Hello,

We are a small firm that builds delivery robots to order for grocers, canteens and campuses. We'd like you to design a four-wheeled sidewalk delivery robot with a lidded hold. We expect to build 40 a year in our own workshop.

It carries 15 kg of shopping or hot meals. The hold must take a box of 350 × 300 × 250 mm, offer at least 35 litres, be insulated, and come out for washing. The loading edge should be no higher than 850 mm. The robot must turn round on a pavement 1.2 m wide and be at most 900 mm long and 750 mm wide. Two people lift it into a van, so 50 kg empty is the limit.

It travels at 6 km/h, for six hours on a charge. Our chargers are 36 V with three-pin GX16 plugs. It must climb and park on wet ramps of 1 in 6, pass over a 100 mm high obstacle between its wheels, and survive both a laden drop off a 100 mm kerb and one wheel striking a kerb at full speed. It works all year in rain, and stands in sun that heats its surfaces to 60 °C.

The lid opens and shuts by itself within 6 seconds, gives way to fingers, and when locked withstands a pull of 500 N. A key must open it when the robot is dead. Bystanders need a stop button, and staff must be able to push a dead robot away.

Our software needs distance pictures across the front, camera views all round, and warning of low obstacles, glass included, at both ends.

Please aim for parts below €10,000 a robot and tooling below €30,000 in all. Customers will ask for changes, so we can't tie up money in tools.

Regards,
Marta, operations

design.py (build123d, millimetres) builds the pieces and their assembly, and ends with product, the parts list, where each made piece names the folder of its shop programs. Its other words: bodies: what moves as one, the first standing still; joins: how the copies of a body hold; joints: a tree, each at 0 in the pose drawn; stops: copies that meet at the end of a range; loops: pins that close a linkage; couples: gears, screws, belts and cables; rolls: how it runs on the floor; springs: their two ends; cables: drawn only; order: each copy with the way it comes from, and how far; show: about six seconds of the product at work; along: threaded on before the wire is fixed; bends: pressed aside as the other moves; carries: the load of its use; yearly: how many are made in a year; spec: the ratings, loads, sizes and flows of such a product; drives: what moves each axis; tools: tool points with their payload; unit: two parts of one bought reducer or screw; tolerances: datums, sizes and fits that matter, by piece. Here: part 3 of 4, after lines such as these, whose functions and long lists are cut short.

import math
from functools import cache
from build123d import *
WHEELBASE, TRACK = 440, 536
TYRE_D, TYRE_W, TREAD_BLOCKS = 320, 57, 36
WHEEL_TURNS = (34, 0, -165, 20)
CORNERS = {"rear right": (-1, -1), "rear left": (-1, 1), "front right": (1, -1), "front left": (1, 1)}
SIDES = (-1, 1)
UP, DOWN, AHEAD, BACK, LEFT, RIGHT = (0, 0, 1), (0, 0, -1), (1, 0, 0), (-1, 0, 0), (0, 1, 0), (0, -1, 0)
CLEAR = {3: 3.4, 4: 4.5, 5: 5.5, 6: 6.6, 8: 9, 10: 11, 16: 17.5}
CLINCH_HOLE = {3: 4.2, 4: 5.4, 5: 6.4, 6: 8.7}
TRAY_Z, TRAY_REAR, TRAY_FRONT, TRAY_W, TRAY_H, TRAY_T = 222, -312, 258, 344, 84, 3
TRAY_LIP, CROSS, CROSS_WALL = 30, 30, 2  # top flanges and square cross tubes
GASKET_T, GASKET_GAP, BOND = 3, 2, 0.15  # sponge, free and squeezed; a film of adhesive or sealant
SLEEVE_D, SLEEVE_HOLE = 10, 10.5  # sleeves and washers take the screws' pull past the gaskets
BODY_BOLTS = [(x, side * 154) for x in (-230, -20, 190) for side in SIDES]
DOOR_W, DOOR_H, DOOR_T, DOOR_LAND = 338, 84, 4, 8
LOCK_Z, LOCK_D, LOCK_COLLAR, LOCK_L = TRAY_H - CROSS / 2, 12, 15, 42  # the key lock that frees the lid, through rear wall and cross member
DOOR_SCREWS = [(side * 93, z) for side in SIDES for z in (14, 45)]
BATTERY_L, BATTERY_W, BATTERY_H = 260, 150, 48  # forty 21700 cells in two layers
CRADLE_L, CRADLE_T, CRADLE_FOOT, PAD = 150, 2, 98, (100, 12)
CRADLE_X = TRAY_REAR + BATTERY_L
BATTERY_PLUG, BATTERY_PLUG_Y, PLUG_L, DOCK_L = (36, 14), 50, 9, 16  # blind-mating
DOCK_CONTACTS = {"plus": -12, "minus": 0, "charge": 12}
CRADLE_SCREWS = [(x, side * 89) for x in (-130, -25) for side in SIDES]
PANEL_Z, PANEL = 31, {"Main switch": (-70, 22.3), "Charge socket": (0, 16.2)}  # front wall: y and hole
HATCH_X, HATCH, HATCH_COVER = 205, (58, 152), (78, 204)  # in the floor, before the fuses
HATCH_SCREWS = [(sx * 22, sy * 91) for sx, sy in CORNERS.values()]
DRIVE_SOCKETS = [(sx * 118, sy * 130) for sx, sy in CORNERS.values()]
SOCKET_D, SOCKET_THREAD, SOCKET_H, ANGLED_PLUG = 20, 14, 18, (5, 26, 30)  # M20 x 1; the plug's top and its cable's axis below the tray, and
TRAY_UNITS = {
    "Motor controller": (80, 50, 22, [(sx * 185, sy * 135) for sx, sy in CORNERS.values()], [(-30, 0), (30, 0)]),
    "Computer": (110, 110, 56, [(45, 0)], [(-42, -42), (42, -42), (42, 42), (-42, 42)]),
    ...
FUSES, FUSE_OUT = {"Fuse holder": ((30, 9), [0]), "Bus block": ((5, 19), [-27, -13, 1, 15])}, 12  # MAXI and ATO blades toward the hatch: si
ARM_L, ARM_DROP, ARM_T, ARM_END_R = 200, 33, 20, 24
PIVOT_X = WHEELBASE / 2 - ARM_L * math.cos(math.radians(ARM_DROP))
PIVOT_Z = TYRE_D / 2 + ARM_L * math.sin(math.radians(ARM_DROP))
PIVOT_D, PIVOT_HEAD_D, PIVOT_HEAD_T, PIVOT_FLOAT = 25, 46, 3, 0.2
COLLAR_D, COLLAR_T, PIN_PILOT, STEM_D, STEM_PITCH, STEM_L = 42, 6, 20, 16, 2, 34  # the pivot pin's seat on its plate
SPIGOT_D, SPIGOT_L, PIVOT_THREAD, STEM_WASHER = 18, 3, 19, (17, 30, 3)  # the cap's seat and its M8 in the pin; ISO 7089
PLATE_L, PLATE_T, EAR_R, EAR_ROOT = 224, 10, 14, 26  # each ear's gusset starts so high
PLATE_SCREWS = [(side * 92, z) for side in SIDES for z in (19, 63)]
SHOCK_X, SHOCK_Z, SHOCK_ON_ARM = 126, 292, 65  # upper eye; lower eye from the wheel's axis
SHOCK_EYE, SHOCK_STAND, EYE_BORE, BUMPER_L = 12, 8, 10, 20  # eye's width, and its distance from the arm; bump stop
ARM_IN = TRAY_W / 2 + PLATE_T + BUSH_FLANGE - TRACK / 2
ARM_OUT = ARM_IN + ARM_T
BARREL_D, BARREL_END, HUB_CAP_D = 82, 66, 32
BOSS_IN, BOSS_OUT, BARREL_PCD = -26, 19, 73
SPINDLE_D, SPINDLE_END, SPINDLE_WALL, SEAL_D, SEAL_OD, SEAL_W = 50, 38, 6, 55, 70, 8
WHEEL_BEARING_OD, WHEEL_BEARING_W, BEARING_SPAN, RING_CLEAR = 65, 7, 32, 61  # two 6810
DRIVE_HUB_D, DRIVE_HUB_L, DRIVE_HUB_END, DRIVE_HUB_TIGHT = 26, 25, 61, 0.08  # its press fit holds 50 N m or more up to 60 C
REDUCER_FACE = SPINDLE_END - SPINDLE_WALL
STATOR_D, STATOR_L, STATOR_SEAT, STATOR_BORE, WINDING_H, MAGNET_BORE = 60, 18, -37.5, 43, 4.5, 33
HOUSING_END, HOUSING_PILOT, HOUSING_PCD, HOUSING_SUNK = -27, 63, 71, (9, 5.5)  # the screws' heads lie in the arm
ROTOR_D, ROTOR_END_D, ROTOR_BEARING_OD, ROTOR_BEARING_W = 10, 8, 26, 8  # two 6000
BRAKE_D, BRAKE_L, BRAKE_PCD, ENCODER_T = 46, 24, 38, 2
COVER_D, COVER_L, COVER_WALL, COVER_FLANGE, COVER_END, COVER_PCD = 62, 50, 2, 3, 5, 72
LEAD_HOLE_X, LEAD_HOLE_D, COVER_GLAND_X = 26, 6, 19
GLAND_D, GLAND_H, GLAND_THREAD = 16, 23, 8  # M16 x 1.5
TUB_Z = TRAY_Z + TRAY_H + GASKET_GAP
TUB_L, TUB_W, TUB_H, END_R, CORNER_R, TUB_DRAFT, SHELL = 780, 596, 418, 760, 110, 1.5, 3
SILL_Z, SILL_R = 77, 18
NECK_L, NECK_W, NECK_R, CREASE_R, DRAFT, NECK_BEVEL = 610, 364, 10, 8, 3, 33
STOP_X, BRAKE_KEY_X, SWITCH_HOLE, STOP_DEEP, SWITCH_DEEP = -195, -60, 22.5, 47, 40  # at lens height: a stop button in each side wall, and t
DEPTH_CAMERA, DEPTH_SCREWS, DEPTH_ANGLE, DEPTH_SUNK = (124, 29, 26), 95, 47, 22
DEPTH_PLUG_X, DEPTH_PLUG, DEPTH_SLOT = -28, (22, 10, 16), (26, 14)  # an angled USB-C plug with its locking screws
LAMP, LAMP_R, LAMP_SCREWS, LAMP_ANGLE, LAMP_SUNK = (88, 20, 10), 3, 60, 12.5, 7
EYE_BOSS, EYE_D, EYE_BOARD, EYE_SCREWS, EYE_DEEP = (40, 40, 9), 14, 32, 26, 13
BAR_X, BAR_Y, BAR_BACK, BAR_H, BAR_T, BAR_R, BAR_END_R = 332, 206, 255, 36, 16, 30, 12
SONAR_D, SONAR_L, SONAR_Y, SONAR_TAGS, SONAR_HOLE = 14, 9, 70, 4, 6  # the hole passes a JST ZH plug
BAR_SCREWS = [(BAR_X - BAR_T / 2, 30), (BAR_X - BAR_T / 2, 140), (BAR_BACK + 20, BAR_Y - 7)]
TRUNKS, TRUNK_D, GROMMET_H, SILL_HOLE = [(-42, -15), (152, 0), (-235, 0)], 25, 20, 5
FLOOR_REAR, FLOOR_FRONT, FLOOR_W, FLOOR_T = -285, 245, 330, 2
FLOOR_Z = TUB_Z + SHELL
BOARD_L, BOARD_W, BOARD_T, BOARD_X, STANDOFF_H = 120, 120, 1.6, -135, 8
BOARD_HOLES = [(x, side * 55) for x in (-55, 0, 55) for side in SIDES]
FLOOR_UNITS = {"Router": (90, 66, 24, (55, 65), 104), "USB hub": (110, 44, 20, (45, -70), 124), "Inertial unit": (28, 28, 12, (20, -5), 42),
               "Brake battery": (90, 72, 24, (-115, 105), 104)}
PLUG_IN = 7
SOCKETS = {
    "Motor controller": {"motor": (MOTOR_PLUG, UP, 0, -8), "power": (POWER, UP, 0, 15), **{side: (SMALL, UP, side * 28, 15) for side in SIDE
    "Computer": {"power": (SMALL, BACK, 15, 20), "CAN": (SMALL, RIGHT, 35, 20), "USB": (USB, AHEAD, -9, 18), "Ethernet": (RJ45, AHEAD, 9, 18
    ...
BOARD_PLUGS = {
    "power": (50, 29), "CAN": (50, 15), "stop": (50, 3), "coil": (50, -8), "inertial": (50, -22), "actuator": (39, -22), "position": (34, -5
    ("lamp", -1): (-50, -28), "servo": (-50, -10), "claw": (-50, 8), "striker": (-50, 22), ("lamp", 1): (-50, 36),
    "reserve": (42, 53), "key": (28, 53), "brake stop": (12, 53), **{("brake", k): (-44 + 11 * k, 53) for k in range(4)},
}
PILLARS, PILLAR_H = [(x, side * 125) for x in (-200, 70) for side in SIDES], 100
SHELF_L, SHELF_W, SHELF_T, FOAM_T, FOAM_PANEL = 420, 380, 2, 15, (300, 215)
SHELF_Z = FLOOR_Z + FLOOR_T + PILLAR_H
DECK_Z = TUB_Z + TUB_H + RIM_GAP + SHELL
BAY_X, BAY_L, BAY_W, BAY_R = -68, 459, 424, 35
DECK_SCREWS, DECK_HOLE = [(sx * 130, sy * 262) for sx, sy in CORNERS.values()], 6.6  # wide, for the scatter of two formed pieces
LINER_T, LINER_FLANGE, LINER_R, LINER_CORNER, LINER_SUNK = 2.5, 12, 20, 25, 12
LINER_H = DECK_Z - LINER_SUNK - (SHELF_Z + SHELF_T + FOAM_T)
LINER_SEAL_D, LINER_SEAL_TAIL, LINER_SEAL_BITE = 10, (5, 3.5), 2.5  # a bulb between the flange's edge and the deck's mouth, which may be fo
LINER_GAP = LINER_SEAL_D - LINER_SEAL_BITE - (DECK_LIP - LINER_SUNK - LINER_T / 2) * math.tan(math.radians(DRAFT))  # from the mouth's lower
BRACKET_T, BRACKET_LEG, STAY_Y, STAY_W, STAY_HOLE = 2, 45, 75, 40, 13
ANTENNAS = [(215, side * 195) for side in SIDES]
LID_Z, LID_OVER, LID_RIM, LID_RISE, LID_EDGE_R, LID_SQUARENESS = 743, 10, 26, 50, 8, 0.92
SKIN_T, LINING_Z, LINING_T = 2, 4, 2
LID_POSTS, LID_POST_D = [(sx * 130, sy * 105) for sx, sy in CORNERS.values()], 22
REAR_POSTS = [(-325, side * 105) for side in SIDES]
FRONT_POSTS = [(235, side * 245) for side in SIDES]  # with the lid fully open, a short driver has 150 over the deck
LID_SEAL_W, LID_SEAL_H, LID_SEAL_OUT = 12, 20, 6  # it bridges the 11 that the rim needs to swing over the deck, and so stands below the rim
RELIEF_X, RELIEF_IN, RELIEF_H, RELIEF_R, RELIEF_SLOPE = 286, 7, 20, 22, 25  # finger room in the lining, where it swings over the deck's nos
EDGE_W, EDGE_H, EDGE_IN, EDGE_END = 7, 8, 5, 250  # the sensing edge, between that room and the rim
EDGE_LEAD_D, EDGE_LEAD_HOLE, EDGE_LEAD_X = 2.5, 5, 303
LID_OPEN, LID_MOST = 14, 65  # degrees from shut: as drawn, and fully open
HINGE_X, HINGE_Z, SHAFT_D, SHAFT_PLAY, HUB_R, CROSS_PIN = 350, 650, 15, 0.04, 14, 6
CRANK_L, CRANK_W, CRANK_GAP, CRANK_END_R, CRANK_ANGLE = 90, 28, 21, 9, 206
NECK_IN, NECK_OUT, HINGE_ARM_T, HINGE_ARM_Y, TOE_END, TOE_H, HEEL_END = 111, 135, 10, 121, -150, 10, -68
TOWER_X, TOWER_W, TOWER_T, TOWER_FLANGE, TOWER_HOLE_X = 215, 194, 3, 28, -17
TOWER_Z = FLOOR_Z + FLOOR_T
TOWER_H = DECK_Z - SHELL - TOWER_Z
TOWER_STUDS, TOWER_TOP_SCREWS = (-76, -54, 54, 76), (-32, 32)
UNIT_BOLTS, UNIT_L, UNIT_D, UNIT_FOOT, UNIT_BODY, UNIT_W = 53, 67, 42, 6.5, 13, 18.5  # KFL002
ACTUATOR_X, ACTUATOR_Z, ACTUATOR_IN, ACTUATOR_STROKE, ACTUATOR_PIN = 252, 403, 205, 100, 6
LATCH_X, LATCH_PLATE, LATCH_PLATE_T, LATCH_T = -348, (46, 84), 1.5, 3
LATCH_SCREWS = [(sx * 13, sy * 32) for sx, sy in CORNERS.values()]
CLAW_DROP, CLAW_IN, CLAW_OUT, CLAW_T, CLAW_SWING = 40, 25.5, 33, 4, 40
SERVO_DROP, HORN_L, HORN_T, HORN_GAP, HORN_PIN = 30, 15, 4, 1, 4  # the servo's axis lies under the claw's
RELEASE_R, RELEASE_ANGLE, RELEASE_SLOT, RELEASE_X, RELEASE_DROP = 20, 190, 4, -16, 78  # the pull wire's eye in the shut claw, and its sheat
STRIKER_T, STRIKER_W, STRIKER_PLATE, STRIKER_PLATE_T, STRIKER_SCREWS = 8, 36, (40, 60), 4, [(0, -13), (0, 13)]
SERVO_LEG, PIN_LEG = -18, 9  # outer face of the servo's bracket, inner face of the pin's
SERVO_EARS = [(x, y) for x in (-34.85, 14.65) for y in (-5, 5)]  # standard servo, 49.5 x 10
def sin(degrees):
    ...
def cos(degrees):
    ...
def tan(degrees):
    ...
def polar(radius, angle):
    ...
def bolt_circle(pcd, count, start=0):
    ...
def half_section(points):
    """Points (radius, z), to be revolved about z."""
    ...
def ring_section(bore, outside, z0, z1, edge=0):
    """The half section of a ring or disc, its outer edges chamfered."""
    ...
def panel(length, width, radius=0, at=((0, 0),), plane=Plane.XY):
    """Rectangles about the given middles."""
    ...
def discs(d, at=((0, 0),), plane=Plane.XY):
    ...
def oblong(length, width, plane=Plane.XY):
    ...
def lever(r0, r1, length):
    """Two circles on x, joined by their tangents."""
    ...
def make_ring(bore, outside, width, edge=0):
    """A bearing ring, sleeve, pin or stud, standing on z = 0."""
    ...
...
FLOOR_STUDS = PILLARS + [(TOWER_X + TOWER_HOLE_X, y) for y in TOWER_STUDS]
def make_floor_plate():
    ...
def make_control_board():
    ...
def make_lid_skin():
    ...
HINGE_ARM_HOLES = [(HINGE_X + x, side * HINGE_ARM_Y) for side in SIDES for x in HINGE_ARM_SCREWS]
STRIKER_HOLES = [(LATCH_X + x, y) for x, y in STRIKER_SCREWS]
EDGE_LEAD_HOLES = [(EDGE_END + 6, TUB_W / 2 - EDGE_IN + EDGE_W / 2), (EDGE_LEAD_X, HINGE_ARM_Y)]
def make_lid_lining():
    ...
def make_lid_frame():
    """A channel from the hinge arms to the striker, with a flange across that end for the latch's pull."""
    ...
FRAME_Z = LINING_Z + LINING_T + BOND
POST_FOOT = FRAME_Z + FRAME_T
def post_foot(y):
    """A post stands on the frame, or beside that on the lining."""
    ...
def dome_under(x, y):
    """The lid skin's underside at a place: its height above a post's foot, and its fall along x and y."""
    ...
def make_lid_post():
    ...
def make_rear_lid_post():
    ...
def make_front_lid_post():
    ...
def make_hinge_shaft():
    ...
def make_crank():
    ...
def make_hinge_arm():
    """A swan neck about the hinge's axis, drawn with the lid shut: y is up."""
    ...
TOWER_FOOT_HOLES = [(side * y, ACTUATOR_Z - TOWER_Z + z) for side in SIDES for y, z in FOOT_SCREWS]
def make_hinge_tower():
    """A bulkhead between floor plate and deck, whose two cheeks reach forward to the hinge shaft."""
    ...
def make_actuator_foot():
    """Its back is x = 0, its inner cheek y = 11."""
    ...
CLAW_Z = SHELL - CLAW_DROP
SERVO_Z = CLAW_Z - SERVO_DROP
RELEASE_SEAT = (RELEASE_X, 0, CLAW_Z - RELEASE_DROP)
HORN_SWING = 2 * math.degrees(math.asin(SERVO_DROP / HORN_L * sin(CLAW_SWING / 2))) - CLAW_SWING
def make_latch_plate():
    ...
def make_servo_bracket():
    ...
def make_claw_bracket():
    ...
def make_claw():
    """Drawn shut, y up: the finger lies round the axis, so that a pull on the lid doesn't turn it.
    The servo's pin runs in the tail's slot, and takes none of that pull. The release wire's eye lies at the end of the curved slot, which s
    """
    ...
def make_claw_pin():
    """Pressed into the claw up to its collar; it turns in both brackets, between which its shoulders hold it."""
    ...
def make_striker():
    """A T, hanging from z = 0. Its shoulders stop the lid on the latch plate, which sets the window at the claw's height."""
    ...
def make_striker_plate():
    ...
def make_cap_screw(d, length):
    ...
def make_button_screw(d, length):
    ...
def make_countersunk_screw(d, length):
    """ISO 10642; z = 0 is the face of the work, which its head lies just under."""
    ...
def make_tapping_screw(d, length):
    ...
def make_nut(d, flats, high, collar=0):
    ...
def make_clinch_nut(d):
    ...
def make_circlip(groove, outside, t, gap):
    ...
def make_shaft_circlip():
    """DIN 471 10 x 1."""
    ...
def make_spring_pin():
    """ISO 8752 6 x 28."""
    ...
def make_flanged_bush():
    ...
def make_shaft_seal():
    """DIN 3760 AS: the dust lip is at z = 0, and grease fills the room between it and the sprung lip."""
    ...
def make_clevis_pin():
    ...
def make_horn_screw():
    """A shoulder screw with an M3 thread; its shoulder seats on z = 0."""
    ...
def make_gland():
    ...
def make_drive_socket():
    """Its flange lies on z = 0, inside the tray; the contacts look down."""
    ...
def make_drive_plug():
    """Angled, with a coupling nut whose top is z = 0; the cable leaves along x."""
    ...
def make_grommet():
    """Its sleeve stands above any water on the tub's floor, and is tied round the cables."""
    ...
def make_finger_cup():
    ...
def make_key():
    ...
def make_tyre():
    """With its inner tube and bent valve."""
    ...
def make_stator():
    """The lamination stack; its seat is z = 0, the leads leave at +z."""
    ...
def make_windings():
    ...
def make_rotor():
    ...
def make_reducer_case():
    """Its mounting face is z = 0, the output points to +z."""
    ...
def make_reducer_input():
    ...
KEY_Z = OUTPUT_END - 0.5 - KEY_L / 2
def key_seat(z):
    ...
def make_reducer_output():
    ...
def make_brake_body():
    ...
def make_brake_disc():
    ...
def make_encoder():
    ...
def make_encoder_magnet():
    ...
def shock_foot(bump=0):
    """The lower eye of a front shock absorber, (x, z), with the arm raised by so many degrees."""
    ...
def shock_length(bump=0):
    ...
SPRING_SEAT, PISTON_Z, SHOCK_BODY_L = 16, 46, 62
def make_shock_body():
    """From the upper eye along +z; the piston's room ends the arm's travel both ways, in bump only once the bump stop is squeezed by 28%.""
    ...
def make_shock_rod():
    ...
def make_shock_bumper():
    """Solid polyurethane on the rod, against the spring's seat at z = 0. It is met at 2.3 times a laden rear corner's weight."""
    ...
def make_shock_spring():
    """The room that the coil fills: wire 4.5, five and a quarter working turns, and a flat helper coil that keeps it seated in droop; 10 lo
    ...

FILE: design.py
# ======== Bought units of lid and latch


def make_actuator_body():
    """From the foot's pin along +z; the motor lies at -x."""
    top = ACTUATOR_IN - 17
    with BuildPart() as body:
        extrude(oblong(82, 44, Plane((-19, 0, 14))), 30)
        extrude(panel(20, 20), 15)
        extrude(discs(20, plane=Plane.XZ), 10, both=True)
        extrude(discs(34, [(-38, 0)], level(44)), 58)
        revolve(half_section([(0, 44), (16.5, 44), (16.5, top - 14), (18, top - 14), (18, top), (0, top)]), Axis.Z)
        holes(20.2, [(0, 0)], level(top), top - 42)
        holes(ACTUATOR_PIN + 0.2, [(0, 0)], Plane.XZ)
    return body.part


def make_actuator_rod():
    """Its eye is the origin."""
    with BuildPart() as rod:
        revolve(ring_section(0, 20, 44 - ACTUATOR_IN, 10, 2), Axis.Z)
        holes(ACTUATOR_PIN + 0.2, [(0, 0)], Plane.XZ)
    return rod.part


def make_bearing_unit():
    with BuildPart() as housing:
        for turn in (0, 180):
            extrude(Rot(0, 0, turn) * lever(UNIT_D / 2, (UNIT_L - UNIT_BOLTS) / 2, UNIT_BOLTS / 2), UNIT_FOOT)
        extrude(discs(UNIT_D), UNIT_BODY)
        revolve(half_section([(0, 0), (14, 0), (14, 2), (16, 2), (16, 11), (14, 11), (14, UNIT_BODY), (0, UNIT_BODY)]), Axis.Z, mode=Mode.SUBTRACT)
        holes(7, bolt_circle(UNIT_BOLTS, 2))
    return housing.part


def make_bearing_insert():
    # Its two set screws hold the shaft lengthwise, and so set the lid sideways; they aren't drawn
    with BuildPart() as insert:
        revolve(half_section([(SHAFT_D / 2, 2.03), (15.97, 2.03), (15.97, 10.97), (11, 10.97), (11, UNIT_W), (SHAFT_D / 2, UNIT_W)]), Axis.Z)
    return insert.part


SERVO_EAR_T = 2.5
HORN_TOP = SERVO_EAR_T - SERVO_LEG - CLAW_T / 2 - HORN_GAP


def make_servo_case():
    with BuildPart() as case:
        extrude(panel(40.4, 20, 1.5, [(-10.1, 0)], level(-26.7)), 36.7)
        extrude(panel(54.5, 18, 2, [(-10.1, 0)]), SERVO_EAR_T)
        extrude(discs(13, plane=level(10)), 1.6)
        holes(6, [(0, 0)], level(11.6), 8)
        holes(CLEAR[3], SERVO_EARS)
    return case.part


def make_servo_output():
    """The splined shaft with its aluminium horn, which points along x."""
    with BuildPart() as output:
        revolve(half_section([(0, 3.7), (2.97, 3.7), (2.97, 11.7), (4.5, 11.7), (4.5, HORN_TOP), (0, HORN_TOP)]), Axis.Z)
        extrude(level(HORN_TOP) * lever(6, 4, HORN_L), HORN_T, dir=DOWN)
        holes(3, [(HORN_L, 0)])
    return output.part


def make_lid_seal():
    # The section is hollow, with a wall of 1.5; drawn solid
    with BuildPart() as seal:
        extrude(bay(LID_SEAL_OUT + LID_SEAL_W, 0), -LID_SEAL_H)
        cut_through(bay(LID_SEAL_OUT, 0))
        fillet(seal.edges().group_by(Axis.Z)[0], 5)
    return seal.part


def make_liner_seal():
    # A P section, whose tail lies on the flange at z = 0. The bulb is hollow, with a wall of 1.5; drawn solid
    r, edge = LINER_SEAL_D / 2, BAY_L / 2 - LINER_GAP
    with BuildPart() as seal:
        with BuildSketch(Plane.XZ):
            with Locations((edge + r, -LINER_T / 2)):
                Circle(r)
            with Locations((edge + r, 0)):
                Rectangle(LINER_SEAL_TAIL[0] + r, LINER_SEAL_TAIL[1], align=(Align.MAX, Align.MIN))
        with BuildLine():
            FilletPolyline((edge, 0), (edge, BAY_W / 2 - LINER_GAP), (-edge, BAY_W / 2 - LINER_GAP), (-edge, 0), radius=BAY_R - LINER_GAP)
        sweep()
        mirror(about=Plane.XZ)
    return seal.part


def make_sensing_edge():
    # Two contact strips in a hollow section; drawn solid
    with BuildPart() as edge:
        extrude(plan(EDGE_IN - EDGE_W, 0), EDGE_H, dir=DOWN)
        cut_through(plan(EDGE_IN, 0))
        fillet(edge.edges().group_by(Axis.Z)[0], 3)
        split(bisect_by=Plane.YZ.offset(EDGE_END))
    return edge.part


def make_release_lock():
    """The key frees its core, which is pulled out with the cable; the collar seats on z = 0."""
    with BuildPart() as lock:
        revolve(half_section([(0, -LOCK_L), (LOCK_D / 2, -LOCK_L), (LOCK_D / 2, 0), (LOCK_COLLAR / 2, 0), (LOCK_COLLAR / 2, 7), (LOCK_COLLAR / 2 - 1, 8), (0, 8)]), Axis.Z)
        revolve(ring_section(9, 9.6, 6, 8), Axis.Z, mode=Mode.SUBTRACT)
        extrude(panel(1.5, 6, plane=level(8)), -6, mode=Mode.SUBTRACT)
    return lock.part


# ======== Bought electrics


def make_battery():
    with BuildPart() as battery:
        extrude(panel(BATTERY_W, BATTERY_H, 4, [(0, BATTERY_H / 2)], Plane.YZ), BATTERY_L)
        extrude(panel(80, 22, 6, [(0, BATTERY_H / 2 - 5)], Plane.YZ), 4, mode=Mode.SUBTRACT)  # grip, with a lip to pull on
        extrude(panel(80, 32, 6, [(0, BATTERY_H / 2)], Plane.YZ.offset(4)), 18, mode=Mode.SUBTRACT)
        extrude(panel(*BATTERY_PLUG, 2, [(BATTERY_PLUG_Y, BATTERY_H / 2)], Plane.YZ.offset(BATTERY_L)), PLUG_L)
    return battery.part


def make_battery_dock():
    with BuildPart() as dock:
        add(make_tray_unit("Battery dock"))
        extrude(panel(BATTERY_PLUG[0] + 1, BATTERY_PLUG[1] + 1, 2, [(0, BATTERY_H / 2)], Plane.YZ.offset(-DOCK_L / 2)), PLUG_L - 1, mode=Mode.SUBTRACT)
        holes(5.4, [(y, BATTERY_H / 2) for y in DOCK_CONTACTS.values()], Plane.YZ)  # for the leads' crimped contacts
    return dock.part


def socket_seat(name, label):
    length, width, height = {**TRAY_UNITS, **FLOOR_UNITS}[name][:3]
    _, look, u, v = SOCKETS[name][label]
    at = (u, v, height) if look == UP else (look[0] * length / 2, u, v) if look[0] else (u, look[1] * width / 2, v)
    return Plane(at, x_dir=LEFT if look[0] else AHEAD, z_dir=look)


def sockets(name):
    """Each with its plug in it, and the plug's latch."""
    for label, ((width, thick, proud), *_) in SOCKETS[name].items():
        seat = socket_seat(name, label)
        extrude(panel(width, thick, 1.5, plane=seat.offset(-PLUG_IN)), PLUG_IN + proud)
        extrude(panel(3, 2, at=[(0, thick / 2)], plane=seat.offset(1)), 8)


@cache
def make_tray_unit(name, fins=0):
    """A closed case on tapped feet; with fins, a finned one."""
    length, width, height, _, feet = TRAY_UNITS[name]
    with BuildPart() as unit:
        extrude(panel(length, width, 4), height)
        chamfer(unit.edges().group_by(Axis.Z)[-1], 1)
        if fins:
            extrude(panel(3, width, at=[((k - (fins - 1) / 2) * 6, 0) for k in range(fins)], plane=level(height)), -height / 3, mode=Mode.SUBTRACT)
        if name in FUSES:
            blade, places = FUSES[name]
            extrude(panel(*blade, 1, [(y, height / 2) for y in places], Plane.YZ.offset(length / 2)), FUSE_OUT)
        sockets(name)
        holes(4, feet, underside(0), 8)
    return unit.part


def make_floor_unit(name):
    length, width, height, _, pitch = FLOOR_UNITS[name]
    with BuildPart() as unit:
        extrude(panel(length, width, 4), height)
        chamfer(unit.edges().group_by(Axis.Z)[-1], 1)
        sockets(name)
        extrude(oblong(pitch + 10, 12), 2)
        holes(CLEAR[3], bolt_circle(pitch, 2))
    return unit.part


def make_panel_unit(d, collar, head, rise, deep):
    """A switch or socket for one panel hole: the collar seats on z = 0."""
    with BuildPart() as unit:
        revolve(half_section([(0, -deep), (d / 2 - 0.5, -deep), (d / 2 - 0.5, -14), (d / 2, -14), (d / 2, 0), (collar / 2, 0), (collar / 2, rise / 3), (head / 3, rise / 3), (head / 3, rise / 2), (head / 2, rise / 2), (head / 2, 0.85 * rise), (head / 3, rise), (0, rise)]), Axis.Z)
    return unit.part


def make_depth_camera():
    length, height, deep = DEPTH_CAMERA
    with BuildPart() as camera:
        extrude(oblong(length, height), deep)
        extrude(oblong(length - 5, height - 5, level(deep)), -1.5, mode=Mode.SUBTRACT)
        extrude(panel(*DEPTH_PLUG[:2], 2, [(DEPTH_PLUG_X, 0)]), -DEPTH_PLUG[2])
        holes(4, bolt_circle(DEPTH_SCREWS, 2), underside(0), 7)
    return camera.part


def make_depth_camera_glass():
    length, height, deep = DEPTH_CAMERA
    with BuildPart() as glass:
        extrude(oblong(length - 5, height - 5, level(deep - 1.5)), 1.5)
        holes(10, [(x, 0) for x in (-47.5, -12, 12, 47.5)], level(deep), 0.8)
    return glass.part


def make_surround_camera():
    with BuildPart() as camera:
        extrude(panel(EYE_BOARD, EYE_BOARD, 2), -1.6)
        extrude(panel(16, 16), -6)
        revolve(ring_section(0, EYE_D, 0, EYE_DEEP + 2, 0.5), Axis.Z)
        holes(3.1, EYE_HOLES)
    return camera.part


def make_lamp():
    with BuildPart() as lamp:
        extrude(lamp_outline(), LAMP[2])
        chamfer(lamp.edges().group_by(Axis.Z)[-1], 2)
        holes(3, bolt_circle(LAMP_SCREWS, 2), underside(0), 8)
    return lamp.part


def make_ultrasonic_sensor():
    """Its back is z = 0."""
    with BuildPart() as sensor:
        revolve(ring_section(0, SONAR_D, 0, SONAR_L, 0.5), Axis.Z)
        extrude(panel(2, 6), -SONAR_TAGS + 0.5)
    return sensor.part


def make_hall_sensor():
    with BuildPart() as sensor:
        extrude(panel(10, 8, 2), 6)
    return sensor.part


# ======== Places

FLIP, UPRIGHT = Rot(180, 0, 0), Rot(90, 0, 0)

TRAY, TUB, FLOOR, DECK, TOWER = Pos(0, 0, TRAY_Z), Pos(0, 0, TUB_Z), Pos(0, 0, FLOOR_Z), Pos(0, 0, DECK_Z), Pos(TOWER_X, 0, TOWER_Z)
TRAY_FLOOR, CRADLE = Pos(0, 0, TRAY_Z + TRAY_T), Pos(CRADLE_X, 0, TRAY_Z + TRAY_T)
LINER = Pos(BAY_X, 0, SHELF_Z + SHELF_T + FOAM_T)
SWING = Pos(HINGE_X, 0, HINGE_Z) * Rot(0, LID_OPEN, 0)
LID = SWING * Pos(-HINGE_X, 0, LID_Z - HINGE_Z)
CRANK = SWING * Rot(0, -CRANK_ANGLE, 0) * UPRIGHT
LATCH = Pos(LATCH_X, 0, DECK_Z - SHELL)
CLAW = Pos(LATCH_X, 0, DECK_Z - CLAW_DROP) * Rot(0, -CLAW_SWING, 0) * UPRIGHT
SERVO = LATCH * Plane((0, SERVO_LEG - SERVO_EAR_T, SERVO_Z), x_dir=UP, z_dir=LEFT).location
HORN = SERVO * Rot(0, 0, HORN_SWING / 2)


def facing(origin, z_dir, x_dir=None):
    return Plane(origin, x_dir=x_dir, z_dir=z_dir).location


def pattern(frames, points, z=0, turn=Pos()):
    """A place at each point of each frame."""
    return [frame * Pos(x, y, z) * turn for frame in frames for x, y in points]


def each(frames, z=0, turn=Pos()):
    return pattern(frames, [(0, 0)], z, turn)


def point(frame, x=0, y=0, z=0):
    return tuple((frame * Pos(x, y, z)).position)


def way(frame, x=0, y=0, z=1):
    return tuple(Vector(point(frame, x, y, z)) - frame.position)


def across_tray(x):
    return facing((x, 0, TRAY_Z), AHEAD, LEFT)


def crank_pin(opened):
    x, z = polar(CRANK_L, CRANK_ANGLE - opened)
    return Vector(HINGE_X + x, 0, HINGE_Z + z)


def stroke(opened):
    """How far the actuator's rod stands beyond its place as drawn, with the lid so far open."""
    return (crank_pin(opened) - ACTUATOR_FOOT).length - (crank_pin(LID_OPEN) - ACTUATOR_FOOT).length


def shock_frame(sx, sy):
    x, z = shock_foot()
    down = Vector(sx * (x - SHOCK_X), 0, z - SHOCK_Z)
    return facing((sx * SHOCK_X, sy * (TRACK / 2 + ARM_OUT + SHOCK_STAND + SHOCK_EYE / 2), SHOCK_Z), down, Vector(LEFT).cross(down))


def foam_place(angle, half):
    z = LINER_R + 8 + FOAM_PANEL[1] / 2
    return LINER * Rot(0, 0, angle) * facing((half + liner_grow(z) + LINER_T, 0, z), (cos(DRAFT), 0, -sin(DRAFT)), LEFT)


DRIVES = [facing((sx * WHEELBASE / 2, sy * TRACK / 2, TYRE_D / 2), (0, sy, 0), (-sx * cos(ARM_DROP), 0, sin(ARM_DROP))) for sx, sy in CORNERS.values()]
WHEELS = [drive * Rot(0, 0, turn) for drive, turn in zip(DRIVES, WHEEL_TURNS)]
INBOARD = each(DRIVES, ARM_IN, FLIP)
STATORS = each(DRIVES, STATOR_SEAT, FLIP)
STUDS = pattern(DRIVES, [(SHOCK_ON_ARM, 0)], ARM_OUT)
SHOCKS = [shock_frame(sx, sy) for sx, sy in CORNERS.values()]
SIDE_PLATES = [facing((0, side * TRAY_W / 2, TRAY_Z), (0, side, 0), (-side, 0, 0)) for side in SIDES]
PIVOTS = [facing((sx * PIVOT_X, sy * TRAY_W / 2, PIVOT_Z), (0, sy, 0)) for sx, sy in CORNERS.values()]
EARS = [facing((sx * SHOCK_X, sy * TRAY_W / 2, SHOCK_Z), (0, sy, 0)) for sx, sy in CORNERS.values()]
HATCH_SEAT = TRAY * Pos(HATCH_X, 0, 0) * FLIP
LOCK = facing((TRAY_REAR, 0, TRAY_Z + LOCK_Z), BACK, LEFT)
STOP, BRAKE_KEY, RIGHT_STOP = (TUB * seat.location for seat in SWITCH_SEATS)
DRIVE_PLUGS = [facing((x, y, TRAY_Z - ANGLED_PLUG[0]), UP, (0, -y, 0)) for x, y in DRIVE_SOCKETS]
PANEL_PLACES = {name: across_tray(TRAY_FRONT) * Pos(y, PANEL_Z, 0) for name, (y, _) in PANEL.items()}
BARS = [Pos(0, 0, TUB_Z + SILL_Z - GASKET_GAP - BAR_H / 2) * turn for turn in (Rot(0, 0, 180), Rot(0, 180, 0), FLIP, Pos())]
SONARS = [bar * sonar_seat(k).offset(-SONAR_L).location for bar in BARS for k in range(2)]
LAMPS = [TUB * lamp_seat(side).location for side in SIDES]
DEPTH_CAMERAS = [TUB * depth_seat(side).offset(BOND).location * Rot(0, 0, 180 * (side > 0)) for side in (-1, 1, 0)]
EYES = [TUB * eye_seat(sx, sy).location * Rot(0, 0, 45 + 45 * sy) for sx, sy in CORNERS.values()]
BRACKETS = [Pos(x, math.copysign(TUB_W / 2 - SHELL, y), DECK_Z - SHELL) * Rot(0, 0, 180 * (y > 0)) for x, y in DECK_SCREWS]
STAYS = [Pos(*stay_place(side), DECK_Z - SHELL) * Rot(0, 0, -90 - side * STAY_ANGLE) for side in SIDES]
WIPERS = [DECK * Pos(0, side * HINGE_ARM_Y, GASKET_T / 2) * turn for side in SIDES for turn in (FLIP, Pos())]
FOAMS = [foam_place(angle, half) for angle, half in ((0, BAY_L / 2), (90, BAY_W / 2), (180, BAY_L / 2), (270, BAY_W / 2))]
HINGE_ARMS = [SWING * Pos(0, side * HINGE_ARM_Y, 0) * UPRIGHT for side in SIDES]
BEARING_UNITS = [facing((HINGE_X, side * TOWER_W / 2, HINGE_Z), (0, side, 0), UP) for side in SIDES]
FEET = [Pos(TOWER_X + TOWER_T, 0, ACTUATOR_Z) * turn for turn in (FLIP, Pos())]
PADS = [CRADLE * facing((-CRADLE_L / 2, y * (BATTERY_W / 2 + GASKET_GAP), BATTERY_H / 2 + z * (BATTERY_H / 2 + GASKET_GAP)), (0, -y, -z), AHEAD) for y, z in ((-1, 0), (1, 0), (0, 1))]
WEB = facing((TOWER_X, 0, TOWER_Z), AHEAD, LEFT)
POST_PLACES = LID_POSTS + REAR_POSTS + FRONT_POSTS
POSTS = [LID * Pos(x, y, post_foot(y)) * Rot(0, 0, math.degrees(math.atan2(*dome_under(x, y)[:0:-1]))) for x, y in POST_PLACES]
ACTUATOR_FOOT = Vector(ACTUATOR_X, 0, ACTUATOR_Z)
ACTUATOR_WAY = (crank_pin(LID_OPEN) - ACTUATOR_FOOT).normalized()
ACTUATOR, ACTUATOR_ROD = (facing(pin, ACTUATOR_WAY, Vector(RIGHT).cross(ACTUATOR_WAY)) for pin in (ACTUATOR_FOOT, crank_pin(LID_OPEN)))
CLEVISES = [facing(pin, LEFT, UP) for pin in (ACTUATOR_FOOT, crank_pin(LID_OPEN))]
CLAW_SENSOR = facing((LATCH_X - 11, PIN_LEG, DECK_Z - CLAW_DROP + 13), RIGHT, AHEAD)  # faces the claw's web only when that is shut
STRIKER_SENSOR = facing((LATCH_X, SERVO_LEG + LATCH_T, DECK_Z - 15), LEFT, AHEAD)  # faces the striker's tongue over the lid's last 6 mm


def tray_units(name):
    """Of several, those on the left are turned round."""
    places = TRAY_UNITS[name][3]
    return [TRAY_FLOOR * Pos(x, y, 0) * Rot(0, 0, 180 * (y > 0 and len(places) > 1)) for x, y in places]


def floor_unit(name):
    return FLOOR * Pos(*FLOOR_UNITS[name][3], STANDOFF_H)


def placed(piece, places):
    return [place * piece for place in places]


if __name__ == "__main__":
    assembly = Compound(children=[
        TRAY * make_tray(),  # Tray-1
        across_tray(TRAY_REAR) * make_rear_wall(),  # Rear wall-1
        across_tray(TRAY_FRONT - TRAY_T) * make_front_wall(),  # Front wall-1
        *placed(make_cross_member(), pattern([TRAY], [(TRAY_REAR + TRAY_T + CROSS / 2, 0), (TRAY_FRONT - TRAY_T - CROSS / 2, 0)], TRAY_H - CROSS / 2, UPRIGHT)),  # Cross member
        *placed(make_clinch_nut(6), pattern([TRAY], BODY_BOLTS, TRAY_H - TRAY_T, FLIP)),  # Body nut
        *placed(make_clinch_nut(5), pattern([across_tray(TRAY_REAR)], DOOR_SCREWS, TRAY_T)),  # Door nut
        across_tray(TRAY_REAR - GASKET_GAP) * make_door_gasket(),  # Door gasket-1
        across_tray(TRAY_REAR - GASKET_GAP - DOOR_T) * make_battery_door(),  # Battery door-1
        *placed(make_button_screw(5, 12), pattern([across_tray(TRAY_REAR)], DOOR_SCREWS, -GASKET_GAP - DOOR_T, FLIP)),  # Door screw
        *placed(make_ring(5.3, SLEEVE_D, GASKET_GAP), pattern([across_tray(TRAY_REAR)], DOOR_SCREWS, -GASKET_GAP)),  # Door washer
        LOCK * make_release_lock(),  # Release lock-1
        LOCK * Pos(0, 0, -TRAY_T - CROSS) * FLIP * make_nut(LOCK_D, 15, 3),  # Lock nut-1
        *placed(make_clinch_nut(5), pattern([HATCH_SEAT], HATCH_SCREWS, -TRAY_T, FLIP)),  # Hatch nut
        HATCH_SEAT * Pos(0, 0, GASKET_GAP - GASKET_T) * make_hatch_gasket(),  # Hatch gasket-1
        HATCH_SEAT * Pos(0, 0, GASKET_GAP) * make_hatch_cover(),  # Hatch cover-1
        *placed(make_ring(5.3, SLEEVE_D, GASKET_GAP), pattern([HATCH_SEAT], HATCH_SCREWS)),  # Hatch washer
        *placed(make_button_screw(5, 12), pattern([HATCH_SEAT], HATCH_SCREWS, GASKET_GAP + DOOR_T)),  # Hatch screw
        Pos(0, 0, TUB_Z - GASKET_T) * make_tray_gasket(),  # Tray gasket-1
        *placed(make_ring(6.4, SLEEVE_D, GASKET_GAP + SHELL), pattern([TRAY], BODY_BOLTS, TRAY_H)),  # Body sleeve
        CRADLE * make_battery_cradle(),  # Battery cradle-1
        *placed(make_clinch_nut(4), pattern([CRADLE], CRADLE_SCREWS, CRADLE_T)),  # Cradle nut
        *placed(make_battery_pad(), PADS),  # Battery pad
        *placed(make_button_screw(4, 8), pattern([CRADLE], CRADLE_SCREWS, -TRAY_T, FLIP)),  # Cradle screw
        TRAY_FLOOR * Pos(TRAY_REAR, 0, 0) * make_battery(),  # Battery-1
        *placed(make_tray_unit("Motor controller", 5), tray_units("Motor controller")),  # Motor controller
        *placed(make_tray_unit("Computer", 15), tray_units("Computer")),  # Computer
        *placed(make_tray_unit("Converter 12 V", 9), tray_units("Converter 12 V")),  # Converter 12 V
        *placed(make_tray_unit("Converter 5 V", 5), tray_units("Converter 5 V")),  # Converter 5 V
        *placed(make_tray_unit("Contactor"), tray_units("Contactor")),  # Contactor
        *placed(make_tray_unit("Bus block"), tray_units("Bus block")),  # Bus block
        *placed(make_tray_unit("Fuse holder"), tray_units("Fuse holder")),  # Fuse holder
        *placed(make_battery_dock(), tray_units("Battery dock")),  # Battery dock
        *placed(make_button_screw(4, 8), pattern([TRAY], tray_unit_feet(), 0, FLIP)),  # Unit screw
        PANEL_PLACES["Main switch"] * make_panel_unit(22, 30, 24, 15, SWITCH_DEEP),  # Main switch-1
        BRAKE_KEY * make_panel_unit(22, 29.5, 20, 16, SWITCH_DEEP),  # Brake switch-1
        *placed(make_panel_unit(22, 29.5, 40, 39, STOP_DEEP), [STOP, RIGHT_STOP]),  # Stop button
        PANEL_PLACES["Charge socket"] * make_panel_unit(16, 22, 18, 12, 22),  # Charge socket-1
        *placed(make_nut(22, 27, 5), each([PANEL_PLACES["Main switch"]], -TRAY_T, FLIP) + each([STOP, BRAKE_KEY, RIGHT_STOP], -SHELL, FLIP)),  # Switch nut
        *placed(make_nut(16, 19, 3), each([PANEL_PLACES["Charge socket"]], -TRAY_T, FLIP)),  # Socket nut
        *placed(make_drive_socket(), pattern([TRAY_FLOOR], DRIVE_SOCKETS)),  # Drive socket
        *placed(make_nut(SOCKET_D, 24, 4), pattern([TRAY], DRIVE_SOCKETS, 0, FLIP)),  # Drive socket nut
        *placed(make_drive_plug(), DRIVE_PLUGS),  # Drive plug

        *placed(make_pivot_plate(), SIDE_PLATES),  # Pivot plate
        *placed(make_cap_screw(6, 12), pattern(SIDE_PLATES, PLATE_SCREWS, -TRAY_T, FLIP)),  # Plate screw
        *placed(make_shock_post(), each(EARS, PLATE_T)),  # Shock post
        *placed(make_countersunk_screw(10, 25), each(EARS, 0, FLIP)),  # Post screw
        *placed(make_pivot_pin(), each(PIVOTS, PLATE_T)),  # Pivot pin
        *placed(make_ring(*STEM_WASHER), each(PIVOTS, -TRAY_T, FLIP)),  # Pivot washer
        *placed(make_nut(STEM_D, 24, 14.8), each(PIVOTS, -TRAY_T - STEM_WASHER[2], FLIP)),  # Pivot nut
        *placed(make_pivot_cap(), each(PIVOTS, PLATE_T + PIN_TOP)),  # Pivot cap
        *placed(make_countersunk_screw(8, 20), each(PIVOTS, PLATE_T + PIN_TOP + PIVOT_HEAD_T)),  # Pivot screw
        *placed(make_swing_arm(), each(DRIVES, ARM_IN)),  # Swing arm
        *placed(make_flanged_bush(), [drive * Pos(ARM_L, 0, z + COLLAR_T) * turn for drive in DRIVES for z, turn in ((ARM_IN, FLIP), (ARM_OUT, Pos()))]),  # Pivot bush
        *placed(make_shock_body(), SHOCKS),  # Shock body
        *placed(make_shock_rod(), SHOCKS),  # Shock rod
        *placed(make_shock_spring(), each(SHOCKS, SPRING_SEAT)),  # Shock spring
        *placed(make_shock_bumper(), each(SHOCKS, shock_length() - SPRING_SEAT, FLIP)),  # Shock bumper
        *placed(make_shock_stud(), STUDS),  # Shock stud
        *placed(make_shaft_circlip(), each(EARS, PLATE_T + POST_L + SHOCK_EYE + 0.1)),  # Upper shock clip
        *placed(make_shaft_circlip(), each(STUDS, SHOCK_STAND + SHOCK_EYE + 0.1)),  # Lower shock clip

        *placed(make_ring(15.7, ROTOR_BEARING_OD, ROTOR_BEARING_W, 0.3), [drive * Pos(0, 0, ARM_IN + z) for drive in DRIVES for z in (ROTOR_BEARING_W, 0)]),  # Rotor bearing outer
        *placed(make_ring(ROTOR_D, 15.1, ROTOR_BEARING_W), [drive * Pos(0, 0, ARM_IN + z) for drive in DRIVES for z in (ROTOR_BEARING_W, 0)]),  # Rotor bearing inner
        *placed(make_rotor_shaft(), DRIVES),  # Rotor shaft
        *placed(make_shaft_circlip(), INBOARD),  # Rotor circlip
        *placed(make_rotor(), STATORS),  # Rotor
        *placed(make_stator(), STATORS),  # Stator
        *placed(make_windings(), STATORS),  # Windings
        *placed(make_motor_housing(), DRIVES),  # Motor housing
        *placed(make_seal_ring(), each(DRIVES, HOUSING_END)),  # Seal ring
        *placed(make_reducer_case(), each(DRIVES, REDUCER_FACE)),  # Reducer case
        *placed(make_reducer_input(), each(DRIVES, REDUCER_FACE)),  # Reducer input
        *placed(make_reducer_output(), each(WHEELS, REDUCER_FACE)),  # Reducer output
        *placed(make_key(), [wheel * key_seat(KEY_Z).location for wheel in WHEELS]),  # Key
        *placed(make_cap_screw(4, 12), pattern(DRIVES, REDUCER_SCREWS, SPINDLE_END)),  # Reducer screw
        *placed(make_brake_body(), INBOARD),  # Brake
        *placed(make_brake_disc(), INBOARD),  # Brake disc
        *placed(make_encoder(), each(INBOARD, BRAKE_L)),  # Encoder
        *placed(make_encoder_magnet(), each(INBOARD, BRAKE_L)),  # Encoder magnet
        *placed(make_cap_screw(3, 35), pattern(INBOARD, BRAKE_SCREWS, BRAKE_L + ENCODER_T)),  # Brake screw
        *placed(make_brake_cover(), INBOARD),  # Brake cover
        *placed(make_gland(), pattern(INBOARD, [(COVER_GLAND_X, 0)], COVER_L)),  # Motor gland
        *placed(make_button_screw(4, 12), pattern(INBOARD, COVER_SCREWS, COVER_FLANGE)),  # Cover screw
        *placed(make_cap_screw(5, 30), pattern(INBOARD, HOUSING_SCREWS, -HOUSING_SUNK[1])),  # Motor screw
        *placed(make_wheel(), WHEELS),  # Wheel
        *placed(make_tyre(), WHEELS),  # Tyre
        *placed(make_shaft_seal(), each(WHEELS, BOSS_IN)),  # Wheel seal
        *placed(make_ring(59.75, WHEEL_BEARING_OD, WHEEL_BEARING_W, 0.3), [wheel * Pos(0, 0, z) for wheel in WHEELS for z in (-BEARING_SPAN / 2, SPACER_L / 2)]),  # Wheel bearing outer
        *placed(make_ring(SPINDLE_D, 59.65, WHEEL_BEARING_W), [drive * Pos(0, 0, z) for drive in DRIVES for z in (-BEARING_SPAN / 2, SPACER_L / 2)]),  # Wheel bearing inner
        *placed(make_inner_spacer(), each(DRIVES, -SPACER_L / 2)),  # Inner spacer
        *placed(make_outer_spacer(), each(WHEELS, -SPACER_L / 2)),  # Outer spacer
        *placed(make_spindle_nut(), each(DRIVES, BEARING_SPAN / 2)),  # Spindle nut
        *placed(make_hub_barrel(), WHEELS),  # Hub barrel
        *placed(make_drive_hub(), each(WHEELS, DRIVE_HUB_END - DRIVE_HUB_L)),  # Drive hub
        *placed(make_cap_screw(4, 35), pattern(WHEELS, BARREL_SCREWS, BARREL_END - BARREL_SINK)),  # Barrel screw
        *placed(make_hub_cap(), each(WHEELS, BARREL_END - CAP_SEAT)),  # Hub cap

        TUB * make_tub(),  # Tub-1
        TUB * make_right_lamp_bezel(),  # Right lamp bezel-1
        TUB * make_left_lamp_bezel(),  # Left lamp bezel-1
        TUB * make_right_corner_bezel(),  # Right corner bezel-1
        TUB * make_left_corner_bezel(),  # Left corner bezel-1
        TUB * make_middle_bezel(),  # Middle bezel-1
        *placed(make_lamp(), LAMPS),  # Lamp
        *placed(make_button_screw(3, 10), pattern(LAMPS, bolt_circle(LAMP_SCREWS, 2), -POCKET_BACK, FLIP)),  # Lamp screw
        *placed(make_depth_camera(), DEPTH_CAMERAS),  # Depth camera
        *placed(make_depth_camera_glass(), DEPTH_CAMERAS),  # Depth camera glass
        *placed(make_button_screw(4, 10), pattern(DEPTH_CAMERAS, bolt_circle(DEPTH_SCREWS, 2), -POCKET_BACK - BOND, FLIP)),  # Depth camera screw
        *placed(make_surround_camera(), EYES),  # Surround camera
        *placed(make_tapping_screw(2.9, 9.5), pattern(EYES, EYE_HOLES, -1.6, FLIP)),  # Surround camera screw
        *placed(make_sensor_bar(), BARS),  # Sensor bar
        *placed(make_bar_gasket(), [Pos(0, 0, (BAR_H - GASKET_T) / 2 + GASKET_GAP) * bar for bar in BARS]),  # Bar gasket
        *placed(make_ring(5.3, SLEEVE_D, GASKET_GAP), pattern([TUB], all_round(BAR_SCREWS), SILL_Z - GASKET_GAP)),  # Bar washer
        *placed(make_ultrasonic_sensor(), SONARS),  # Ultrasonic sensor
        *placed(make_tapping_screw(4.2, 16), pattern([TUB], all_round(BAR_SCREWS), SILL_Z + SHELL)),  # Bar screw
        *placed(make_deck_bracket(), BRACKETS),  # Deck bracket
        *placed(make_latch_stay(), STAYS),  # Latch stay
        *placed(make_clinch_nut(5), pattern(BRACKETS, [(0, BRACKET_HOLE)], -BRACKET_T, FLIP) + pattern(STAYS, [(0, STAY_HOLE)], -BRACKET_T, FLIP)),  # Deck nut

        FLOOR * make_floor_plate(),  # Floor plate-1
        *placed(make_button_screw(6, 16), pattern([FLOOR], BODY_BOLTS, FLOOR_T)),  # Body bolt
        *placed(make_grommet(), pattern([FLOOR], TRUNKS, FLOOR_T)),  # Grommet
        *placed(make_ring(3, CLINCH_HOLE[3], STANDOFF_H), pattern([FLOOR], FLOOR_STANDOFFS)),  # Standoff
        *placed(make_ring(0, 5, 12), pattern([FLOOR], FLOOR_STUDS)),  # Stud
        FLOOR * Pos(BOARD_X, 0, STANDOFF_H) * make_control_board(),  # Control board-1
        *placed(make_button_screw(3, 6), pattern([FLOOR], FLOOR_STANDOFFS[:len(BOARD_HOLES)], STANDOFF_H + BOARD_T)),  # Board screw
        floor_unit("Router") * make_floor_unit("Router"),  # Router-1
        floor_unit("USB hub") * make_floor_unit("USB hub"),  # USB hub-1
        floor_unit("Inertial unit") * make_floor_unit("Inertial unit"),  # Inertial unit-1
        floor_unit("Sonar controller") * make_floor_unit("Sonar controller"),  # Sonar controller-1
        floor_unit("Brake battery") * make_floor_unit("Brake battery"),  # Brake battery-1
        *placed(make_button_screw(3, 6), pattern([FLOOR], FLOOR_STANDOFFS[len(BOARD_HOLES):], STANDOFF_H + 2)),  # Ear screw
        *placed(make_nut(5, 10, PILLAR_H), pattern([FLOOR], PILLARS, FLOOR_T)),  # Pillar
        Pos(BAY_X, 0, SHELF_Z) * make_shelf(),  # Shelf-1
        *placed(make_button_screw(5, 12), pattern([Pos()], PILLARS, SHELF_Z + SHELF_T)),  # Shelf screw
        Pos(BAY_X, 0, SHELF_Z + SHELF_T) * make_floor_foam(),  # Floor foam-1
        LINER * make_liner(),  # Liner-1
        LINER * Pos(0, 0, LINER_H) * make_liner_seal(),  # Liner seal-1
        *placed(make_finger_cup(), [LINER * seat.location for seat in FINGER_SEATS]),  # Finger cup
        *placed(make_wall_foam(), FOAMS),  # Wall foam

        TOWER * make_hinge_tower(),  # Hinge tower-1
        *placed(make_nut(5, 8, 4.7, 1.5), pattern([TOWER], [(TOWER_HOLE_X, y) for y in TOWER_STUDS], TOWER_T)),  # Tower nut
        *placed(make_clinch_nut(5), pattern([TOWER], [(TOWER_HOLE_X, y) for y in TOWER_TOP_SCREWS], TOWER_H - TOWER_T, FLIP)),  # Tower top nut
        *placed(make_clinch_nut(6), pattern(BEARING_UNITS, bolt_circle(UNIT_BOLTS, 2), -TOWER_T, FLIP)),  # Cheek nut
        *placed(make_clinch_nut(5), pattern([WEB], TOWER_FOOT_HOLES, 0, FLIP)),  # Foot nut
        *placed(make_actuator_foot(), FEET),  # Actuator foot
        *placed(make_button_screw(5, 10), pattern([WEB], TOWER_FOOT_HOLES, 2 * TOWER_T)),  # Foot screw
        *placed(make_bearing_unit(), BEARING_UNITS),  # Hinge bearing
        *placed(make_bearing_insert(), BEARING_UNITS),  # Hinge bearing insert
        *placed(make_button_screw(6, 16), pattern(BEARING_UNITS, bolt_circle(UNIT_BOLTS, 2), UNIT_FOOT)),  # Bearing screw
        CRANK * make_hinge_shaft(),  # Hinge shaft-1
        CRANK * make_crank(),  # Crank-1
        *placed(make_hinge_arm(), HINGE_ARMS),  # Hinge arm
        *placed(make_spring_pin(), [CRANK * Pos(0, -HUB_R, z) * UPRIGHT for z in (0, HINGE_ARM_Y, -HINGE_ARM_Y)]),  # Cross pin
        ACTUATOR * make_actuator_body(),  # Actuator-1
        ACTUATOR_ROD * make_actuator_rod(),  # Actuator rod-1
        *placed(make_clevis_pin(), each(CLEVISES, CRANK_W / 2)),  # Clevis pin
        *placed(make_circlip(5, 11, 0.7, 4), each(CLEVISES, -CRANK_W / 2 - 1.02)),  # Clevis clip

        DECK * make_deck(),  # Deck-1
        *placed(make_button_screw(5, 10), pattern([DECK], DECK_FIXINGS)),  # Deck screw
        *placed(make_ring(0, 50, 12, 2), pattern([DECK], ANTENNAS, -SHELL, FLIP)),  # Antenna
        *placed(make_arm_wiper(), WIPERS),  # Arm wiper
        DECK * Pos(LATCH_X, 0, 0) * make_latch_plate(),  # Latch plate-1
        LATCH * make_servo_bracket(),  # Servo bracket-1
        LATCH * make_claw_bracket(),  # Claw bracket-1
        *placed(make_clinch_nut(4), pattern([LATCH], LATCH_SCREWS, -LATCH_T, FLIP)),  # Latch nut
        *placed(make_button_screw(4, 10), pattern([LATCH], LATCH_SCREWS, SHELL + LATCH_PLATE_T)),  # Latch screw
        SERVO * make_servo_case(),  # Servo-1
        HORN * make_servo_output(),  # Servo output-1
        *placed(make_button_screw(3, 6), pattern([SERVO], SERVO_EARS, 0, FLIP)),  # Servo screw
        CLAW * make_claw(),  # Claw-1
        CLAW * make_claw_pin(),  # Claw pin-1

        HORN * Pos(HORN_L, 0, HORN_TOP) * make_horn_screw(),  # Horn screw-1
        *placed(make_hall_sensor(), [CLAW_SENSOR, STRIKER_SENSOR]),  # Hall sensor

        LID * make_lid_skin(),  # Lid skin-1
        LID * make_lid_lining(),  # Lid lining-1
        LID * Pos(0, 0, FRAME_Z) * make_lid_frame(),  # Lid frame-1
        *placed(make_lid_post(), POSTS[:4]),  # Lid post
        *placed(make_rear_lid_post(), POSTS[4:6]),  # Rear lid post
        *placed(make_front_lid_post(), POSTS[6:]),  # Front lid post
        *placed(make_tapping_screw(4.2, 16), pattern([LID], POST_PLACES, LINING_Z, FLIP)),  # Lid screw
        *placed(make_button_screw(5, 12), pattern([LID], HINGE_ARM_HOLES, POST_FOOT)),  # Hinge arm screw
        LID * Pos(LATCH_X, 0, LINING_Z - STRIKER_PLATE_T) * make_striker_plate(),  # Striker plate-1
        LID * Pos(LATCH_X, 0, LINING_Z - STRIKER_PLATE_T) * make_striker(),  # Striker-1
        *placed(make_button_screw(4, 16), pattern([LID], STRIKER_HOLES, POST_FOOT)),  # Striker screw
        LID * Pos(BAY_X, 0, LINING_Z) * make_lid_seal(),  # Lid seal-1
        LID * Pos(0, 0, LINING_Z) * make_sensing_edge(),  # Sensing edge-1
    ])


# ======== Cables

BEND = 3.6  # radius, in diameters
RED, SHEATH, GREY, BLUE = "red plastic", "black rubber", "grey plastic", "blue plastic"
IN_TRAY = [TRAY_Z + 63 + 6 * k for k in range(4)]  # layers of the tray's harness, over the units
UNDER_SHELF = [SHELF_Z - 3 - 5 * k for k in range(13)]  # layers of the tub's harness, tied to the pillars


def cable(d, finish, *corners, on="frame", last=None):
    """A cable laid through the corners, each rounded. last: a body, and how many of the last corners move with it."""
    points = [Vector(p) for p in corners]
    ways = [(b - a).normalized() for a, b in zip(points, points[1:])]
    bodies = [last[0] if last and k >= len(points) - last[1] else on for k in range(len(points))]
    through = [(bodies[0], points[0], ways[0])]
    for body, p, a, b in zip(bodies[1:], points[1:], ways, ways[1:]):
        reach = BEND * d * tan(a.get_angle(b) / 2)
        through += [(body, p - a * reach, a), (body, p + b * reach, b)] if reach > 0.1 else [(body, p, a)]
    through.append((bodies[-1], points[-1], ways[-1]))
    return {"d": d, "finish": finish, "through": [[body, [round(v, 2) for v in p], [round(v, 3) for v in w]] for body, p, w in through]}


def plug(name, label, k=0):
    place = tray_units(name)[k] if name in TRAY_UNITS else floor_unit(name)
    return place * socket_seat(name, label).offset(SOCKETS[name][label][0][2]).location


def board_plug(label):
    return FLOOR * Pos(BOARD_X, 0, STANDOFF_H + BOARD_T) * Pos(*BOARD_PLUGS[label])


def out_of(frame, length):
    return [point(frame), point(frame, z=length)]


def rise(d, frame, z):
    """From a plug up or down to a layer; from one that looks sideways, out and round a bend first."""
    lead = [point(frame)] if abs(way(frame)[2]) > 0.9 else out_of(frame, BEND * d + 2)
    return [*lead, (*lead[-1][:2], z)]


def layer(z, *points):
    return [(x, y, z) for x, y in points]


def across(d, finish, start, end, z, *via):
    """From one plug to another, in a layer."""
    return cable(d, finish, *rise(d, start, z), *layer(z, *via), *rise(d, end, z)[::-1])


def trunk(k, angle, low, high):
    """Up through a grommet, beside the others."""
    (x, y), (dx, dy) = TRUNKS[k], polar(6.5, angle)
    return [(x + dx, y + dy, low), (x + dx, y + dy, high)]


def up_the_trunk(d, finish, start, end, k, angle, low, high, *via):
    """From a layer in the tray to one in the tub."""
    return cable(d, finish, *rise(d, start, low), *layer(low, *via), *trunk(k, angle, low, high), *rise(d, end, high)[::-1])


def computer_cable(d, finish, label, end, angle, high):
    start = point(plug("Computer", label))
    return cable(d, finish, start, *trunk(1, angle, start[2], high), *rise(d, end, high)[::-1])


def battery_lead(contact):
    """The tail of its contact in the dock, which meets the battery's plug."""
    return facing((CRADLE_X + DOCK_L - 1, BATTERY_PLUG_Y + DOCK_CONTACTS[contact], TRAY_Z + TRAY_T + BATTERY_H / 2), AHEAD)


def panel_lead(name, y=0, deep=SWITCH_DEEP):
    return PANEL_PLACES[name] * Pos(y, 0, -deep) * FLIP


def controller(k, label):
    return plug("Motor controller", label, k)


def motor_cables(k, name):
    """From the controller to the tray's socket. From the plug, which is fitted on the bench, a loop that lies above the brake cover's underside to its gland; inside, the cores part for windings, brake and encoder."""
    arm, cover, mouth = f"{name} arm", INBOARD[k], COVER_L - GLAND_THREAD
    top, axis, reach = ANGLED_PLUG
    loop = [point(DRIVE_PLUGS[k], reach, 0, top - axis), point(DRIVE_PLUGS[k], reach + 32, 0, top - axis), point(cover, COVER_GLAND_X, 0, COVER_L + GLAND_H + 42), point(cover, COVER_GLAND_X, 0, mouth + 3)]
    inside = [
        (3, [(20.8, 0, mouth + 3), (20.8, 0, mouth - 1), (25.4, 0, BRAKE_L + 5), (25.4, 0, ARM_IN - STATOR_SEAT + STATOR_L + WINDING_H)]),
        (1.5, [(18.5, 2.3, mouth + 3), (18.5, 2.3, mouth - 1.5), (*polar(26.5, 20), BRAKE_L + 4), (*polar(26.5, 20), BRAKE_L - 4), (*polar(BRAKE_D / 2, 20), BRAKE_L - 9)]),
        (2, [(17.2, -1, mouth + 3), (17.2, -1, BRAKE_L + ENCODER_T)]),
    ]
    return [across(6, GREY, controller(k, "motor"), TRAY_FLOOR * Pos(*DRIVE_SOCKETS[k], SOCKET_H), IN_TRAY[1]), cable(8, SHEATH, *loop, last=(arm, 2)),
            *[cable(d, GREY, *[point(cover, *p) for p in way], on=arm) for d, way in inside]]


def sonar_tags(sx, sy, k):
    x, y = SONAR_LEADS[k]
    return Pos(sx * x, sy * y, TUB_Z + SILL_Z - GASKET_GAP - BAR_H / 2 + 1)


def brake_cable(k, grommet, angle, low, high):
    """From the brake's two poles in a drive's socket to the control board."""
    x, y = DRIVE_SOCKETS[k]
    return up_the_trunk(3, RED, TRAY_FLOOR * Pos(x, y - math.copysign(5.5, y), SOCKET_H), board_plug(("brake", k)), grommet, angle, IN_TRAY[low], UNDER_SHELF[high])


def release_cables():
    """The sheath from the key lock to its seat under the claw, and the wire from there, whose swaged eye goes through the claw's curved slot."""
    seat, (x, z), half = LATCH * Pos(*RELEASE_SEAT), polar(RELEASE_R, RELEASE_ANGLE), 4.5
    sheath = cable(5, SHEATH, point(LOCK, z=-LOCK_L), *layer(TRAY_Z + LOCK_Z, TRUNKS[2]), *layer(UNDER_SHELF[2], TRUNKS[2]), *rise(5, seat, UNDER_SHELF[2])[::-1])
    eye = [point(LATCH, x, y, CLAW_Z + z - drop) for y, drop in ((-0.6, 42), (-0.6, 34), (-half, 20), (-half, 0), (half, 0), (half, 20), (0.6, 34), (0.6, 42))]
    return [sheath, cable(1.2, "stainless steel", point(seat), *eye)]


def edge_cable():
    """From the board to a slack loop beside the hinge; tied along the left arm's leg and inside its neck; over the lining to the sensing edge's end."""
    (x0, y0), (x1, y1), z = *EDGE_LEAD_HOLES, UNDER_SHELF[6]
    fixed = [*rise(EDGE_LEAD_D, board_plug("edge"), z), *layer(z, (20, 95), (190, 110), (290, 150)), (290, 150, HINGE_Z - 90), (HINGE_X - 15, 165, HINGE_Z - 40)]
    on_arm = [(*polar(30, 160), 150), (*polar(40, 180), y1), *[(*polar(NECK_IN - 1.6, angle), y1) for angle in range(192, 125, -11)]]
    in_lid = [(x1, y1, 8), (x1, y1, 36), (RELIEF_X - 5, 185, 32), (x0, 215, 15), (x0, y0, 15), (x0, y0, LINING_Z)]
    return cable(EDGE_LEAD_D, SHEATH, *fixed, *[point(SWING, u, y, v) for u, v, y in on_arm], *[point(LID, *p) for p in in_lid], last=("lid", len(on_arm + in_lid)))


DEPTH_LEADS = [camera * facing((DEPTH_PLUG_X - DEPTH_PLUG[0] / 2, 0, 4.5 - DEPTH_PLUG[2]), BACK) for camera in DEPTH_CAMERAS]
EYE_LEADS, LAMP_LEADS = each(EYES, -6, FLIP), each(LAMPS, 0, FLIP)
SONAR_WAYS = {(-1, -1, 0): [3], (-1, -1, 1): [3], (-1, 1, 0): [1], (-1, 1, 1): [3, (-170, -40)], (1, -1, 0): [3, (240, -100)], (1, -1, 1): [3], (1, 1, 0): [3, (180, 120)], (1, 1, 1): [1]}  # layer and corners
CABLES = [
    # 36 V
    across(5, RED, battery_lead("plus"), plug("Fuse holder", "in"), IN_TRAY[1]),
    across(5, RED, plug("Fuse holder", "out"), panel_lead("Main switch", 6), IN_TRAY[1]),
    across(5, RED, panel_lead("Main switch", -6), plug("Contactor", "in"), IN_TRAY[2]),
    across(5, RED, plug("Contactor", "out"), plug("Bus block", "plus"), IN_TRAY[2]),
    across(5, SHEATH, battery_lead("minus"), plug("Bus block", "minus"), IN_TRAY[1]),
    across(4, SHEATH, battery_lead("charge"), panel_lead("Charge socket", deep=22), IN_TRAY[1], (150, 55)),
    across(4, RED, plug("Contactor", "tap"), plug("Converter 12 V", "plus"), IN_TRAY[2]),
    across(4, SHEATH, plug("Bus block", "return"), plug("Converter 12 V", "minus"), IN_TRAY[1]),
    *[across(6, SHEATH, plug("Bus block", k), controller(k, "power"), IN_TRAY[z], *via) for k, (z, *via) in enumerate(([3], [1, (50, 65)], [1, (205, -80)], [1]))],
    *[lead for k, name in enumerate(CORNERS) for lead in motor_cables(k, name)],
    # 12 V and 5 V
    across(4, SHEATH, plug("Converter 12 V", "computer"), plug("Computer", "power"), IN_TRAY[2]),
    across(4, SHEATH, plug("Converter 12 V", "5 V"), plug("Converter 5 V", "in"), IN_TRAY[0]),
